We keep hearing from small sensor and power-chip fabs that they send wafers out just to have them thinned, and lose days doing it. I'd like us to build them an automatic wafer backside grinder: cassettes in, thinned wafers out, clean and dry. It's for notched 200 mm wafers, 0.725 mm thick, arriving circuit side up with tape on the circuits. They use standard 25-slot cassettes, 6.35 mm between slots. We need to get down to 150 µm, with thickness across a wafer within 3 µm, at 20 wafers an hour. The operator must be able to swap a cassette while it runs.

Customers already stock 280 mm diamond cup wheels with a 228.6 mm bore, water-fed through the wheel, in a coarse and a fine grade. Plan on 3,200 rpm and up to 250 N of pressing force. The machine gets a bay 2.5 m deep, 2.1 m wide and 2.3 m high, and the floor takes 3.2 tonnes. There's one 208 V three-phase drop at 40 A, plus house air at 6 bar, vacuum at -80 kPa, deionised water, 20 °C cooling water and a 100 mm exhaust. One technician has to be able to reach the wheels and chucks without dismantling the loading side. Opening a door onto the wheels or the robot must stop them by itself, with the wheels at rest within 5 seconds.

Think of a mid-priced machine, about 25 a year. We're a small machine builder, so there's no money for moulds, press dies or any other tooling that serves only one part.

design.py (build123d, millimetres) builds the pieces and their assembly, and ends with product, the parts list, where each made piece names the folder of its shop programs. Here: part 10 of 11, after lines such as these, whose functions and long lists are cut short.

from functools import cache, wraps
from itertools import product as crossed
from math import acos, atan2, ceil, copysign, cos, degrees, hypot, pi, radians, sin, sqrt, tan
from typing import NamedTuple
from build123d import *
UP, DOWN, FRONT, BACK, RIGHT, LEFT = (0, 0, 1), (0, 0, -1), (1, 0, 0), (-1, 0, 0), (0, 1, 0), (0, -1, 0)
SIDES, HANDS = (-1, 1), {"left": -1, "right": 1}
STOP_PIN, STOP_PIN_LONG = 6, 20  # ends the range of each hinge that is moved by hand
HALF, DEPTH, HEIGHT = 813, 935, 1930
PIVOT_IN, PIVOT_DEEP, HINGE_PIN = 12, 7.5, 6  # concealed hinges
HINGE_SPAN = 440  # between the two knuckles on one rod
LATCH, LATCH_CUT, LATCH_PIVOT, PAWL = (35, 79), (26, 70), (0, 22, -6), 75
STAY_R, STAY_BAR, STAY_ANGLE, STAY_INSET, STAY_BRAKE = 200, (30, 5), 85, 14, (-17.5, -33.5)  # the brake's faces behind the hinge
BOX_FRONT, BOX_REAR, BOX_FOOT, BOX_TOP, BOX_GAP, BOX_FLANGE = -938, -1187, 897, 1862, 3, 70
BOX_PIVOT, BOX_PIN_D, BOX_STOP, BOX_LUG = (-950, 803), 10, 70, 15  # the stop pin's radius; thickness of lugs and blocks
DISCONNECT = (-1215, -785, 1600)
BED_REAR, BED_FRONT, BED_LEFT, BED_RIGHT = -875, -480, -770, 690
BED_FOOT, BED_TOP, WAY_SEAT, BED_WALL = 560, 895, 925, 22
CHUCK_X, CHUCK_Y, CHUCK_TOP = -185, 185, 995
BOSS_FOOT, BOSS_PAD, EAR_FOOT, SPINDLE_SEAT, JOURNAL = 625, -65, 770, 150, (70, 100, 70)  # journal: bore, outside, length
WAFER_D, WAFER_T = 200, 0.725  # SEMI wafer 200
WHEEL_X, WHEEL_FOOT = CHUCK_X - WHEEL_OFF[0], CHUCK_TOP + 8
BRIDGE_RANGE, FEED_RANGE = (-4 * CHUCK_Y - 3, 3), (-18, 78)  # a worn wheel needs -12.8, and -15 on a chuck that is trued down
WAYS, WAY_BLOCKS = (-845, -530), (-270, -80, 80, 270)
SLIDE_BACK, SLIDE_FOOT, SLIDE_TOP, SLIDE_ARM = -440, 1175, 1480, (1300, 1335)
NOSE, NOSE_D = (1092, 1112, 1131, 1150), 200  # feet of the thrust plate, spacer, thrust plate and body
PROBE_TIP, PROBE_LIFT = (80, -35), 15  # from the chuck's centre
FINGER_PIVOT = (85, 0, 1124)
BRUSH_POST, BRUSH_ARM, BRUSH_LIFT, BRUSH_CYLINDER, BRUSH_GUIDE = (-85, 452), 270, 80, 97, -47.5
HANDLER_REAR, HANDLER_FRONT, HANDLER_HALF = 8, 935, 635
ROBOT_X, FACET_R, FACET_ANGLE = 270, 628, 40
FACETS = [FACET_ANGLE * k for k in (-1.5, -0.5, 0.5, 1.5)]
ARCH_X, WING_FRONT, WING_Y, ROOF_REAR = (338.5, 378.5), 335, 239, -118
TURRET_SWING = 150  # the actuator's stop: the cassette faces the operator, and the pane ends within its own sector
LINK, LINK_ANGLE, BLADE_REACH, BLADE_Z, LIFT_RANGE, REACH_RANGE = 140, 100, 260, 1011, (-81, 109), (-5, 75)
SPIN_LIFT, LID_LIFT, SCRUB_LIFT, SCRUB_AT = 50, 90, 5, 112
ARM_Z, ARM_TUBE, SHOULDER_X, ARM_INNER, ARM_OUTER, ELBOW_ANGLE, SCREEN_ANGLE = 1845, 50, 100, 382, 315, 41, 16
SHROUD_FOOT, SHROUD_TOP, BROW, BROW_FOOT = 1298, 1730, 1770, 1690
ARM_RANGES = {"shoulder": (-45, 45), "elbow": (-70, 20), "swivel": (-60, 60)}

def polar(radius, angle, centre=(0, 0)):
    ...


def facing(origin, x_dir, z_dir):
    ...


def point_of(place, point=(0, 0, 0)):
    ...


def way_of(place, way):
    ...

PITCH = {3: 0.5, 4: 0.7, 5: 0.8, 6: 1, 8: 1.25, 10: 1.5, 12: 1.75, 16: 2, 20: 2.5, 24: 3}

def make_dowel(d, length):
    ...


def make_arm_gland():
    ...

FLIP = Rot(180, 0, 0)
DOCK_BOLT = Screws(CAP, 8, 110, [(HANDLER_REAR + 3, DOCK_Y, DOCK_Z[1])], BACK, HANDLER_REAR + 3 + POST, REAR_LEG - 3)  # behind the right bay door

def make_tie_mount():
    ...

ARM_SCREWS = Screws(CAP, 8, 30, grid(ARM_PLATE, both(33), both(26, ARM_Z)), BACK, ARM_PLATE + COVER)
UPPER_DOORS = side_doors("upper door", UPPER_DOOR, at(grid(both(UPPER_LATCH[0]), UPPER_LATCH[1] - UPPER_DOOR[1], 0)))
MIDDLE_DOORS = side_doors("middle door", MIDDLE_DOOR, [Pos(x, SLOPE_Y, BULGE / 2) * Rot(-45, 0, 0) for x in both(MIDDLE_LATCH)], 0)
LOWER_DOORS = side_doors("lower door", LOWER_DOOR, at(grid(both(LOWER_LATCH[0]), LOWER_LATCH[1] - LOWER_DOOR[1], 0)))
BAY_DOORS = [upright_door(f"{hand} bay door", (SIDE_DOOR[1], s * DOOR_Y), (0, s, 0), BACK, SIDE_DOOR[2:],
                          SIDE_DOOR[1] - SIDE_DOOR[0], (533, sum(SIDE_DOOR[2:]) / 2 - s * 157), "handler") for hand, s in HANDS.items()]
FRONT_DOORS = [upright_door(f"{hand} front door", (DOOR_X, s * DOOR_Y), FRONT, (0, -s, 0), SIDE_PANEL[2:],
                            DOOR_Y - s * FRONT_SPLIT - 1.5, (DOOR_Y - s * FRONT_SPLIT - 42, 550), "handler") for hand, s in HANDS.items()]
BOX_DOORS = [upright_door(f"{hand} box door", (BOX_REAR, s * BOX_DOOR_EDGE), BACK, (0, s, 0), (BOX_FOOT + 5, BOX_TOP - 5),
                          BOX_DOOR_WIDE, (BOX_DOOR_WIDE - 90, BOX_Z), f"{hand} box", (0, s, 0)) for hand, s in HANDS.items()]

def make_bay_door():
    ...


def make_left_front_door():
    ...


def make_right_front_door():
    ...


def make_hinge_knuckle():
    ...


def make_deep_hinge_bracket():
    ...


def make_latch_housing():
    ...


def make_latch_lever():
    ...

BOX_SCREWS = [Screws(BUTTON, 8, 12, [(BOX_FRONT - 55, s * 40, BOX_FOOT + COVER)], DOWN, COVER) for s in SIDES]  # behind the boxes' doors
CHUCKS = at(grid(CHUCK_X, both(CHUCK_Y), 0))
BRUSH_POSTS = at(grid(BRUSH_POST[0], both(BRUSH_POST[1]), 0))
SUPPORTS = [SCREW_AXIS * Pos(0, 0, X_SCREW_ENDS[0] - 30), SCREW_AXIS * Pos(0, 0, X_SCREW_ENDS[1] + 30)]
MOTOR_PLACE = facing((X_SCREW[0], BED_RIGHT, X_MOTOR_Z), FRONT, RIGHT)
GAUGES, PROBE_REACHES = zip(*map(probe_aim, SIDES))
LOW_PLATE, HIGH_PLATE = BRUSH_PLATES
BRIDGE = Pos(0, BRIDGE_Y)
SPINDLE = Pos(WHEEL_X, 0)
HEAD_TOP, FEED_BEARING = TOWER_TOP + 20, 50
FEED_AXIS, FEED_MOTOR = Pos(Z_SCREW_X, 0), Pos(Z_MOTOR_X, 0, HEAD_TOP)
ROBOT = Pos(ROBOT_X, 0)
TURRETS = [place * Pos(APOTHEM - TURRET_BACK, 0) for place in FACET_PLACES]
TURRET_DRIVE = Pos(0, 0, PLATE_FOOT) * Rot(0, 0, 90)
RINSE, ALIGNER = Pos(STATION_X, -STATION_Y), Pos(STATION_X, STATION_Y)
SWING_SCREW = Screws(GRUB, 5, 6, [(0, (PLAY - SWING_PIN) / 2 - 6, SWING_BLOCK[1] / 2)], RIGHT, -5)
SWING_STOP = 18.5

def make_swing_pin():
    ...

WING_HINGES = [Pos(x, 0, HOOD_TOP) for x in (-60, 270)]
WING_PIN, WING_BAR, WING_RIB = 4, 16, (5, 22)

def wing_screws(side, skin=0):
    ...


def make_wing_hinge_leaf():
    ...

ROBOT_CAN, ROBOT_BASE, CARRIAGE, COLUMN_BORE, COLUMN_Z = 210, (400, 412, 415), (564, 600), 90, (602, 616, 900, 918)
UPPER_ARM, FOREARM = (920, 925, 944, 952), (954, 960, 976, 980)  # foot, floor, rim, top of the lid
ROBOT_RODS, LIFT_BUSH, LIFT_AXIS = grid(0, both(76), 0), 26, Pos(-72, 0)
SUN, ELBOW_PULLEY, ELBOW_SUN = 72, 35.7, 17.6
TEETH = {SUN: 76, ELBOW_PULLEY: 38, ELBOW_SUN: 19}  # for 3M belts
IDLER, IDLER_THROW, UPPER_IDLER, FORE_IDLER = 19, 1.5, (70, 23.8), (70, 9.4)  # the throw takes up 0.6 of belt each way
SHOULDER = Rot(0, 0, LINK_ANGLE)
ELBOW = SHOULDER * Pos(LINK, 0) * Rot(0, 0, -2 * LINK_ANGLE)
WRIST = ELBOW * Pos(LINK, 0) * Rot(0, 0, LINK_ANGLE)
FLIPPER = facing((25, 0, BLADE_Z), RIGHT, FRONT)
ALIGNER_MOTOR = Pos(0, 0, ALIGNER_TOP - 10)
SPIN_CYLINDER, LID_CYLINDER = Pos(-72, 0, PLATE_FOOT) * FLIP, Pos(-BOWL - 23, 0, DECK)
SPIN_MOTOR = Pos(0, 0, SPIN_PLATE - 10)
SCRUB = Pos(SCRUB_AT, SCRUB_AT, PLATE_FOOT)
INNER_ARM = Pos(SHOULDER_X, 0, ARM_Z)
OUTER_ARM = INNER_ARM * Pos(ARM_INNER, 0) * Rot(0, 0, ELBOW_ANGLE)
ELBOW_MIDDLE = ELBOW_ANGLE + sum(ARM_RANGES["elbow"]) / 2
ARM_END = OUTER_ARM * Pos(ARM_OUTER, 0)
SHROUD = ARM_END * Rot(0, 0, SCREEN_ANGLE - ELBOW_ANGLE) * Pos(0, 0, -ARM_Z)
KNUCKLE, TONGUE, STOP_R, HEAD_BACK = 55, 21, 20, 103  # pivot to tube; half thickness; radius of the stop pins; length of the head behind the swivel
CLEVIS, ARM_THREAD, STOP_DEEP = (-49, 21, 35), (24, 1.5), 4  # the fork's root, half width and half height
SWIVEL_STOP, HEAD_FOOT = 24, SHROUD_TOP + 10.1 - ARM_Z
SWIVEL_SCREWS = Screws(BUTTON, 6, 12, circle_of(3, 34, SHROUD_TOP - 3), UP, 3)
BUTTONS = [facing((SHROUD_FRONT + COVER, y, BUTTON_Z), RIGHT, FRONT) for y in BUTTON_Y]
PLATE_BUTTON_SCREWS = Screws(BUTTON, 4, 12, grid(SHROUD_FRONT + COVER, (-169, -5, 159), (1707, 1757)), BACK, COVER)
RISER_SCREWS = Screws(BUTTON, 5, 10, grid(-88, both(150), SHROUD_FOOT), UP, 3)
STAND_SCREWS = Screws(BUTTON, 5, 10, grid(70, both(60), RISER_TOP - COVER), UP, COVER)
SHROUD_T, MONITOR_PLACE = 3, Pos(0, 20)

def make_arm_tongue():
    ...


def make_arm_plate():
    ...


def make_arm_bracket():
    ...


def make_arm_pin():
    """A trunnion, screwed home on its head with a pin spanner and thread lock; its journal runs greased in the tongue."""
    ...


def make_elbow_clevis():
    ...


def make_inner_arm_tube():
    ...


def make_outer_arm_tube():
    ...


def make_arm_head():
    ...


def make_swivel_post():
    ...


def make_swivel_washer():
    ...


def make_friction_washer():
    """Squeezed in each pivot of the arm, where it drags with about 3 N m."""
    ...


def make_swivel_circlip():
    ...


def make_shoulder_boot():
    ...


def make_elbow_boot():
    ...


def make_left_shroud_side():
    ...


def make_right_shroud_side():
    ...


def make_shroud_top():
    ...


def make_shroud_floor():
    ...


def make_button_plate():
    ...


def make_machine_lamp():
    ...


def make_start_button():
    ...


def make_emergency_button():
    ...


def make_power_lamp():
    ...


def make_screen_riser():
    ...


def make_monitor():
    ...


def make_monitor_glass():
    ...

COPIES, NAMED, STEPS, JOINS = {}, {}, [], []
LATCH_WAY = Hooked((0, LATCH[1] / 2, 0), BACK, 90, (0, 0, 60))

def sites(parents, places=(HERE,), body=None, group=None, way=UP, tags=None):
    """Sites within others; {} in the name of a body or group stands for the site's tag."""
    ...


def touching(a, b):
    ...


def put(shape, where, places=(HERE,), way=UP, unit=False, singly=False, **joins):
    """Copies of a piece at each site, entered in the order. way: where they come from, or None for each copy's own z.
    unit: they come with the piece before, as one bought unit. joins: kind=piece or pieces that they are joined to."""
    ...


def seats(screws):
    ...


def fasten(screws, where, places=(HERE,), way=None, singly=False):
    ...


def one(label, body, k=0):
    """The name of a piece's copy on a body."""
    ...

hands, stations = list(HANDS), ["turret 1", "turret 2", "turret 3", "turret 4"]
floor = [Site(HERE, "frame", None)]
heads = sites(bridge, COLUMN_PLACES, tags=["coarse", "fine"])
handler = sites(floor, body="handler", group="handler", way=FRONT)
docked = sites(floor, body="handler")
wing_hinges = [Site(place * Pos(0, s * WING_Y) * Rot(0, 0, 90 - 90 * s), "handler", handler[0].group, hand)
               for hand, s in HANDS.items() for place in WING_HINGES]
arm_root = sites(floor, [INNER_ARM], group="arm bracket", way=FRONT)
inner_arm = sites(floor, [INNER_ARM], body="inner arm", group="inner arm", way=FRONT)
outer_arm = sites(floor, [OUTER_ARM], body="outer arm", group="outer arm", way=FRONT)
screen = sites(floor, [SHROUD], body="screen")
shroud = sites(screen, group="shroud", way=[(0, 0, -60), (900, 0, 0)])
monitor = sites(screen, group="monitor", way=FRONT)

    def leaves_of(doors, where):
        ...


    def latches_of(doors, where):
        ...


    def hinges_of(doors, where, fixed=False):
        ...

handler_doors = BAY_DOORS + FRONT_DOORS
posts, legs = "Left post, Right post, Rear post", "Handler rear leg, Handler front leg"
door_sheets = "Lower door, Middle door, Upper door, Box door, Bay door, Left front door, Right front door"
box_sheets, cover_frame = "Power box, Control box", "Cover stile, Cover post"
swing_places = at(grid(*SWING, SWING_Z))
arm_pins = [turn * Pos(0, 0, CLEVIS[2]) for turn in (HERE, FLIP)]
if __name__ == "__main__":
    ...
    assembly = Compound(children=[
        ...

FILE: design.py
        *put(make_wing_hinge_leaf(), sites(wing_hinges, body="{} operator door"), unit=True),  # Wing hinge leaf
        *fasten(wing_screws(-1), wing_hinges),  # Button screw M4x12
        *fasten(wing_screws(1), sites(wing_hinges, body="{} operator door")),  # Button screw M4x12
        *put(make_tie_mount(), handler, [facing((x, -HANDLER_HALF, z), FRONT, LEFT) for x, z in ((25, 744), (804, 716))], LEFT, glue="Deck"),  # Tie mount
        *put(make_swing_pin(), floor, swing_places),  # Swing pin
        *fasten(SWING_SCREW, floor, swing_places),  # Set screw M5x6
        *fasten(DOCK_BOLT, sites(floor, body="dock bolt"), way=[(200, 0, 0), (0, 0, -60), (0, 200, 0)]),  # Cap screw M8x110
        *put(make_bay_door(), leaves_of(BAY_DOORS, docked)),  # Bay door
        *put(make_left_front_door(), leaves_of(FRONT_DOORS[:1], docked)),  # Left front door
        *put(make_right_front_door(), leaves_of(FRONT_DOORS[1:], docked)),  # Right front door
        *put(make_hinge_knuckle(), hinges_of(handler_doors, docked), way=DOWN, weld=door_sheets),  # Hinge knuckle
        *put(make_deep_hinge_bracket(), hinges_of(handler_doors, docked, fixed=True), unit=True, weld=f"{legs}, Handler mullion"),  # Deep hinge bracket
        *put(make_latch_housing(), latches_of(handler_doors, docked), way=LATCH_WAY, snap=door_sheets),  # Latch housing
        *put(make_latch_lever(), sites(latches_of(handler_doors, docked), body="{}"), unit=True),  # Latch lever
        *put(make_dowel(STOP_PIN, STOP_PIN_LONG), floor, [place * Pos(-SWING_STOP, 0, -8) for place in swing_places], [(0, 0, 80), (0, -200, 0)],
             press="Cabinet hinge block"),  # Dowel 6x20
        *put(make_tie_mount(), floor, [facing((x, -HALF, 725), FRONT, LEFT) for x in (-480, -30)], LEFT, glue="Waist rail, Left post"),  # Tie mount

        *put(make_arm_plate(), arm_root),  # Arm plate
        *put(make_arm_bracket(), arm_root, way=FRONT, weld="Arm plate"),  # Arm bracket
        *fasten(ARM_SCREWS, floor),  # Cap screw M8x30
        *put(make_inner_arm_tube(), inner_arm, [Pos(KNUCKLE, -ARM_TUBE / 2, -ARM_TUBE / 2)]),  # Inner arm tube
        *put(make_arm_tongue(), inner_arm, way=BACK, weld="Inner arm tube"),  # Arm tongue
        *put(make_friction_washer(), inner_arm, [Pos(0, 0, -TONGUE)], DOWN, glue="Arm tongue"),  # Friction washer
        *put(make_elbow_clevis(), inner_arm, [Pos(ARM_INNER, 0)], FRONT, weld="Inner arm tube"),  # Elbow clevis
        *put(make_arm_pin(), sites(floor, [INNER_ARM]), arm_pins, None),  # Arm pin
        *put(make_dowel(STOP_PIN, STOP_PIN_LONG), floor, [INNER_ARM * Pos(-STOP_R, 0, TONGUE - STOP_DEEP)], press="Arm bracket"),  # Dowel 6x20
        *put(make_shoulder_boot(), sites(floor, [INNER_ARM], body="inner arm"), way=FRONT, press="Inner arm tube"),  # Shoulder boot
        *put(make_outer_arm_tube(), outer_arm, [Pos(KNUCKLE, -ARM_TUBE / 2, -ARM_TUBE / 2)]),  # Outer arm tube
        *put(make_arm_tongue(), outer_arm, way=BACK, weld="Outer arm tube"),  # Arm tongue
        *put(make_arm_head(), outer_arm, [Pos(ARM_OUTER, 0)], FRONT, weld="Outer arm tube"),  # Arm head
        *put(make_friction_washer(), outer_arm, [Pos(0, 0, -TONGUE), Pos(ARM_OUTER, 0, HEAD_FOOT)], DOWN, glue="Arm tongue, Arm head"),  # Friction washer
        *put(make_dowel(STOP_PIN, STOP_PIN_LONG), outer_arm, [Pos(ARM_OUTER - SWIVEL_STOP, 0, SHROUD_TOP + 4 - ARM_Z)], DOWN, press="Arm head"),  # Dowel 6x20
        *put(make_swivel_post(), [outer_arm[0]._replace(place=SHROUD, body="screen")], way=DOWN),  # Swivel post
        *put(make_swivel_washer(), sites(outer_arm, [Pos(ARM_OUTER, 0)], body="screen")),  # Swivel washer
        *put(make_swivel_circlip(), sites(outer_arm, [Pos(ARM_OUTER, 0)], body="screen"), snap="Swivel post"),  # Swivel circlip
        *put(make_arm_pin(), sites(floor, [INNER_ARM * Pos(ARM_INNER, 0)], body="inner arm"), arm_pins, None),  # Arm pin
        *put(make_dowel(STOP_PIN, STOP_PIN_LONG), sites(floor, [INNER_ARM], body="inner arm"),
             [Pos(*polar(-STOP_R, ELBOW_MIDDLE, (ARM_INNER, 0)), TONGUE - STOP_DEEP)], press="Elbow clevis"),  # Dowel 6x20
        *put(make_elbow_boot(), sites(floor, [INNER_ARM], body="inner arm"), [Pos(ARM_INNER, 0)], FRONT, press="Inner arm tube"),  # Elbow boot
        *put(make_shroud_floor(), shroud),  # Shroud floor
        *put(make_shroud_top(), shroud, weld="Shroud floor"),  # Shroud top
        *put(make_left_shroud_side(), shroud, way=LEFT, weld="Shroud floor, Shroud top"),  # Left shroud side
        *put(make_right_shroud_side(), shroud, way=RIGHT, weld="Shroud floor, Shroud top"),  # Right shroud side
        *put(make_button_plate(), shroud, way=FRONT),  # Button plate
        *fasten(PLATE_BUTTON_SCREWS, shroud),  # Button screw M4x12
        *put(make_machine_lamp(), shroud, BUTTONS[:1], FRONT, clamp="Button plate"),  # Machine lamp
        *put(make_start_button(), shroud, BUTTONS[1:2], FRONT, clamp="Button plate"),  # Start button
        *put(make_emergency_button(), shroud, BUTTONS[2:3], FRONT, clamp="Button plate"),  # Emergency button
        *put(make_power_lamp(), shroud, BUTTONS[3:], FRONT, clamp="Button plate"),  # Power lamp
        *fasten(SWIVEL_SCREWS, screen, way=[(0, 0, -150), (400, 0, 0)]),  # Button screw M6x12
        *put(make_arm_gland(), screen, [Pos(0, 0, SHROUD_TOP) * FLIP], [(0, 0, -150), (400, 0, 0)]),  # Arm gland
        *put(make_screen_riser(), monitor),  # Screen riser
        *put(make_monitor(), monitor, [MONITOR_PLACE]),  # Monitor
        *put(make_monitor_glass(), monitor, [MONITOR_PLACE], unit=True),  # Monitor glass
        *fasten(STAND_SCREWS, monitor, [MONITOR_PLACE]),  # Button screw M5x10
        *fasten(RISER_SCREWS, screen),  # Button screw M5x10
    ])

    joints, stops, drives, couples = [], [], [], []

    def joint(name, kind, on, moves, place, axis=UP, span=None, ends=(), **more):
        """ends: for each end of the range, the two copies that meet there."""
        joints.append({"name": name, "type": kind, "on": on, "moves": moves, "at": point_of(place), "axis": way_of(place, axis),
                       **({"range": span} if span else {}), **more})
        stops.extend({"joint": name, "at": value, "between": pair} for value, pair in zip(span or (), ends) if pair)

    def drive(case, output, rated, peak, speed, brake=False, rotor=None):
        """Drives the last joint; rotor: the body of the output, if gearing lies between."""
        last = joints[-1]
        by = [case if case in COPIES else one(case, last["on"]), one(output, rotor or last["moves"])]
        drives.append({"joint": last["name"], "by": by, "rated": rated, "peak": peak, "speed": speed, "brake": brake})

    def lock(name, screws):
        """A screw that keeps a swinging module shut. Returns the turns that free it."""
        pitch = PITCH[screws.d]
        free = 360 * ceil((screws.length - screws.grip + 1) / pitch)
        joint(name, "screw", "frame", name, seats(screws)[0] * Pos(0, 0, -screws.grip), UP, (0, free), pitch=pitch, comes_out=True)
        return {name: free}

    # 2.4 N m through a 2:1 belt and a lead of 10, at 90 %
    joint("bridge", "slide", "frame", "bridge", BRIDGE * Pos(WAYS[1], 0, WAY_SEAT), RIGHT, BRIDGE_RANGE, [["Bridge-1", f"Bumper-{n}"] for n in (1, 2)])
    drive("Bridge motor", "Bridge motor shaft", 2700, 8100, 250, brake=True, rotor="bridge motor")
    joint("bridge screw", "hinge", "frame", "bridge screw", SUPPORTS[1])
    joint("bridge motor", "hinge", "frame", "bridge motor", MOTOR_PLACE)
    couples += [{"follows": "bridge screw", "drive": "bridge", "ratio": -36, "between": ["Bridge screw-1", "Bridge nut-1"], "unit": True},
                {"follows": "bridge motor", "drive": "bridge screw", "between": ["Motor pulley-1", "Screw pulley-1"], "belt": "Bridge belt-1"}]
    for n, (place, _, _, grit) in enumerate(heads, 1):
        # 1.27 N m through a 2:1 belt and a lead of 5, at 90 %; the air cylinder carries the slide's weight besides
        joint(f"{grit} feed", "slide", "bridge", f"{grit} slide", place * Pos(BED_FRONT, 0, SLIDE_FOOT), UP, FEED_RANGE,
              [[f"Slide-{n}", one("Bumper", "bridge", 2 * n - 2)], [one("Bumper", f"{grit} slide"), f"Column-{n}"]])
        drive(f"Feed motor-{n}", "Feed motor shaft", 2850, 8500, 20, brake=True, rotor=f"{grit} feed motor")
        joint(f"{grit} feed screw", "hinge", "bridge", f"{grit} feed screw", place * FEED_AXIS * Pos(0, 0, HEAD_TOP))
        joint(f"{grit} feed motor", "hinge", "bridge", f"{grit} feed motor", place * FEED_MOTOR)
        couples += [{"follows": f"{grit} feed screw", "drive": f"{grit} feed", "ratio": -72, "between": [f"Feed screw-{n}", f"Feed nut-{n}"], "unit": True},
                    {"follows": f"{grit} feed motor", "drive": f"{grit} feed screw",
                     "between": [f"Motor pulley-{n + 1}", f"Screw pulley-{n + 1}"], "belt": f"Feed belt-{n}"}]
        joint(f"{grit} wheel", "hinge", f"{grit} slide", f"{grit} wheel", place * SPINDLE * Pos(0, 0, NOSE[3]))
        drive("Wheel stator", "Wheel rotor", 8.8, 13, 24000)
    for n, (hand, side) in enumerate(HANDS.items(), 1):
        joint(f"{hand} chuck", "hinge", "frame", f"{hand} chuck", CHUCKS[n - 1] * Pos(0, 0, BOSS_FOOT))
        drive(f"Chuck stator-{n}", "Chuck rotor", 8, 20, 1800)
        joint(f"{hand} probe", "hinge", "frame", f"{hand} finger", GAUGES[n - 1] * Pos(*FINGER_PIVOT), RIGHT, (0, PROBE_LIFT), holds_by="load")
        post = BRUSH_POSTS[n - 1] * Pos(0, 0, LOW_PLATE)
        away = {"bridge": -4 * CHUCK_Y} if side > 0 else {}  # a brush comes out only while the wheels are beyond the other chuck
        joint(f"{hand} brush lift", "slide", "frame", f"{hand} brush slide", post, UP, (0, BRUSH_LIFT),
              2 * [[f"Brush piston-{n}", f"Brush cylinder-{n}"]], after=away)
        drive(f"Brush cylinder-{n}", "Brush piston", 380, 380, 100)
        joint(f"{hand} brush swing", "hinge", f"{hand} brush slide", f"{hand} brush arm", post, (0, 0, side), (0, 70),
              after={**away, f"{hand} brush lift": BRUSH_LIFT})
        drive("Rotary actuator", "Rotary actuator shaft", 4, 4, 90)
        joint(f"{hand} brush", "hinge", f"{hand} brush arm", f"{hand} brush", BRUSH_POSTS[n - 1] * Pos(-BRUSH_ARM, 0, 960))
        drive("Brush motor", "Brush motor shaft", 0.2, 0.3, 1800)

        pivot = Pos(BOX_PIVOT[0], side * BOX_PIVOT[1], BOX_FOOT)
        joint(f"{hand} box", "hinge", "frame", f"{hand} box", pivot, (0, 0, -side), (0, 90), 2 * [[f"Pivot block-{n + 1}", f"Dowel 10x32-{n + 4}"]],
              after=lock(f"{hand} box screw", BOX_SCREWS[n - 1]), holds_by=[one("Button screw M8x12", f"{hand} box screw"), f"{box_sheets.split(', ')[n - 1]}-1"])

    joint("handler", "hinge", "frame", "handler", swing_places[0], DOWN, (0, 90), [["Dock pin-1", "Right post-1"], ["Handler hinge block-1", "Dowel 6x20-1"]],
          after=lock("dock bolt", DOCK_BOLT), holds_by=["Dock pin-2", "Right post-1"])
    joint("disconnect", "hinge", "left box", "disconnect lever", Pos(*DISCONNECT), RIGHT, (0, 150), holds_by=["Disconnect base-1", "Disconnect lever-1"])

    for door in UPPER_DOORS + MIDDLE_DOORS + LOWER_DOORS + BOX_DOORS + handler_doors:
        latches = [f"{door.name} latch {k + 1}" for k in range(len(door.latches))]
        lever = next(name for name, (_, site) in COPIES.items() if site.body == latches[0])
        strike = next(name for name, (_, site) in COPIES.items() if site.body == door.on and ("trike" in name or "rail" in name) and touching(name, lever))
        stay = [name for name, (copy, site) in COPIES.items() if copy.label.startswith("Stay") and site.tag == door.name]
        joint(door.name, "hinge", door.on, door.name, door.place * Pos(-HINGE_SPAN / 2, PIVOT_IN, -door.pivot), FRONT,
              (0, STAY_ANGLE if stay else 90), [None, stay],
              after=dict.fromkeys(latches, 45), holds_by=[lever, strike])
        for name, place in zip(latches, door.latches):
            unit = [copy for copy, (_, site) in COPIES.items() if site.tag == name]
            joint(name, "hinge", door.name, name, door.place * place * Pos(*LATCH_PIVOT), BACK, (0, 45), holds_by=unit)
    for hand, side in HANDS.items():
        name = f"{hand} operator door"
        base = one("Wing hinge base", "handler", side + 1)
        joint(name, "hinge", "handler", name, WING_HINGES[0] * Pos(0, side * WING_Y, WING_PIN), (side, 0, 0), (0, 90),
              [None, [base, f"{name.capitalize()}-1"]], holds_by=[base, one("Wing hinge leaf", name)])

    for k, (name, place) in enumerate(zip(stations, TURRETS)):
        joint(name, "hinge", "handler", name, place * TURRET_DRIVE, UP if FACETS[k] > 0 else DOWN, (0, TURRET_SWING))
        drive(one("Rotary actuator", "handler", k), "Rotary actuator shaft", 4, 4, 90)
    joint("robot lift", "slide", "handler", "robot carriage", ROBOT * Pos(0, 0, CARRIAGE[0]), UP, LIFT_RANGE,
          [["Ball bush-1", "Stop collar-1"], ["Robot carriage-1", "Stop collar-2"]])
    drive("Robot lift motor", "Robot lift screw", 360, 1000, 250, brake=True, rotor="robot lift screw")
    joint("robot lift screw", "hinge", "handler", "robot lift screw", ROBOT * LIFT_AXIS * Pos(0, 0, ROBOT_BASE[0]))
    joint("robot turn", "hinge", "robot carriage", "robot column", ROBOT * Pos(0, 0, CARRIAGE[0]), UP, (-170, 170))
    drive("Robot turn motor", "Robot turn hub", 9, 25, 240, brake=True)
    joint("robot reach", "hinge", "robot column", "upper arm", ROBOT * Pos(0, 0, COLUMN_Z[2]), DOWN, REACH_RANGE)
    drive("Robot reach motor", "Robot reach hub", 4, 12, 180, brake=True)
    joint("robot elbow", "hinge", "upper arm", "forearm", ROBOT * ELBOW * Pos(0, 0, UPPER_ARM[2]), DOWN, [-2 * turn for turn in REACH_RANGE[::-1]])
    joint("robot wrist", "hinge", "forearm", "wrist", ROBOT * WRIST * Pos(0, 0, FOREARM[2]), DOWN, REACH_RANGE)
    couples += [{"follows": "robot lift screw", "drive": "robot lift", "ratio": -72, "between": ["Robot lift screw-1", "Robot lift nut-1"], "unit": True},
                {"follows": "robot elbow", "drive": "robot reach", "ratio": -TEETH[SUN] / TEETH[ELBOW_PULLEY],
                 "between": ["Joint pulley-1", "Robot column cap-1"], "belt": "Upper arm belt-1", "planet": True},
                {"follows": "robot wrist", "drive": "robot elbow", "ratio": -TEETH[ELBOW_SUN] / TEETH[ELBOW_PULLEY],
                 "between": ["Joint pulley-2", "Elbow sun-1"], "belt": "Forearm belt-1", "planet": True}]
    joint("upper arm idler", "hinge", "upper arm", "upper arm idler", ROBOT * SHOULDER * Pos(*UPPER_IDLER, UPPER_ARM[1] + 7))
    joint("forearm idler", "hinge", "forearm", "forearm idler", ROBOT * ELBOW * Pos(*FORE_IDLER, FOREARM[1] + 7))
    joint("flip", "hinge", "wrist", "blade", ROBOT * WRIST * FLIPPER, UP, (0, 180))
    drive("Vane actuator", "Vane shaft", 0.3, 0.3, 180)
    joint("aligner", "hinge", "handler", "aligner chuck", ALIGNER * ALIGNER_MOTOR)
    drive("Spin motor", "Spin motor shaft", 0.64, 1.9, 360)
    joint("spin lift", "slide", "handler", "spin slide", RINSE * SPIN_MOTOR, UP, (0, SPIN_LIFT), 2 * [["Spin lift slide-1", "Spin lift body-1"]],
          after={"bowl lid": LID_LIFT})
    drive("Spin lift body", "Spin lift slide", 130, 130, 100)
    joint("spin", "hinge", "spin slide", "spin chuck", RINSE * SPIN_MOTOR)
    drive("Spin motor", "Spin motor shaft", 0.64, 1.9, 18000)
    joint("bowl lid", "slide", "handler", "bowl lid", RINSE * LID_CYLINDER, UP, (0, LID_LIFT), 2 * [["Lid lift slide-1", "Lid lift body-1"]])
    drive("Lid lift body", "Lid lift slide", 170, 170, 150)
    joint("scrub lift", "slide", "handler", "scrub lift", RINSE * SCRUB * Pos(0, 0, -40), UP, (0, SCRUB_LIFT), 2 * [["Scrub piston-1", "Scrub actuator-1"]])
    drive("Scrub actuator", "Scrub piston", 60, 60, 20)
    joint("scrub", "hinge", "scrub lift", "scrub arm", RINSE * SCRUB * Pos(0, 0, -35), DOWN, (0, 45), after={"scrub lift": SCRUB_LIFT})
    drive("Scrub piston", "Scrub shaft", 0.5, 0.5, 90)

    joint("arm shoulder", "hinge", "frame", "inner arm", INNER_ARM, UP, ARM_RANGES["shoulder"], holds_by=["Friction washer-1", "Arm bracket-1"])
    joint("arm elbow", "hinge", "inner arm", "outer arm", OUTER_ARM, UP, ARM_RANGES["elbow"], holds_by=["Friction washer-2", "Elbow clevis-1"])
    joint("screen swivel", "hinge", "outer arm", "screen", ARM_END, UP, ARM_RANGES["swivel"], holds_by=["Friction washer-3", "Swivel post-1"])

    bodies = {}
    for name, (_, site) in COPIES.items():
        bodies.setdefault(site.body, []).append(name)

    to_chuck = degrees(atan2(-CHUCK_Y, CHUCK_X - ROBOT_X))
    chuck_reach = LINK_ANGLE - degrees(acos((hypot(CHUCK_X - ROBOT_X, CHUCK_Y) - BLADE_REACH) / (2 * LINK)))
    touch = CHUCK_TOP + WAFER_T - WHEEL_FOOT
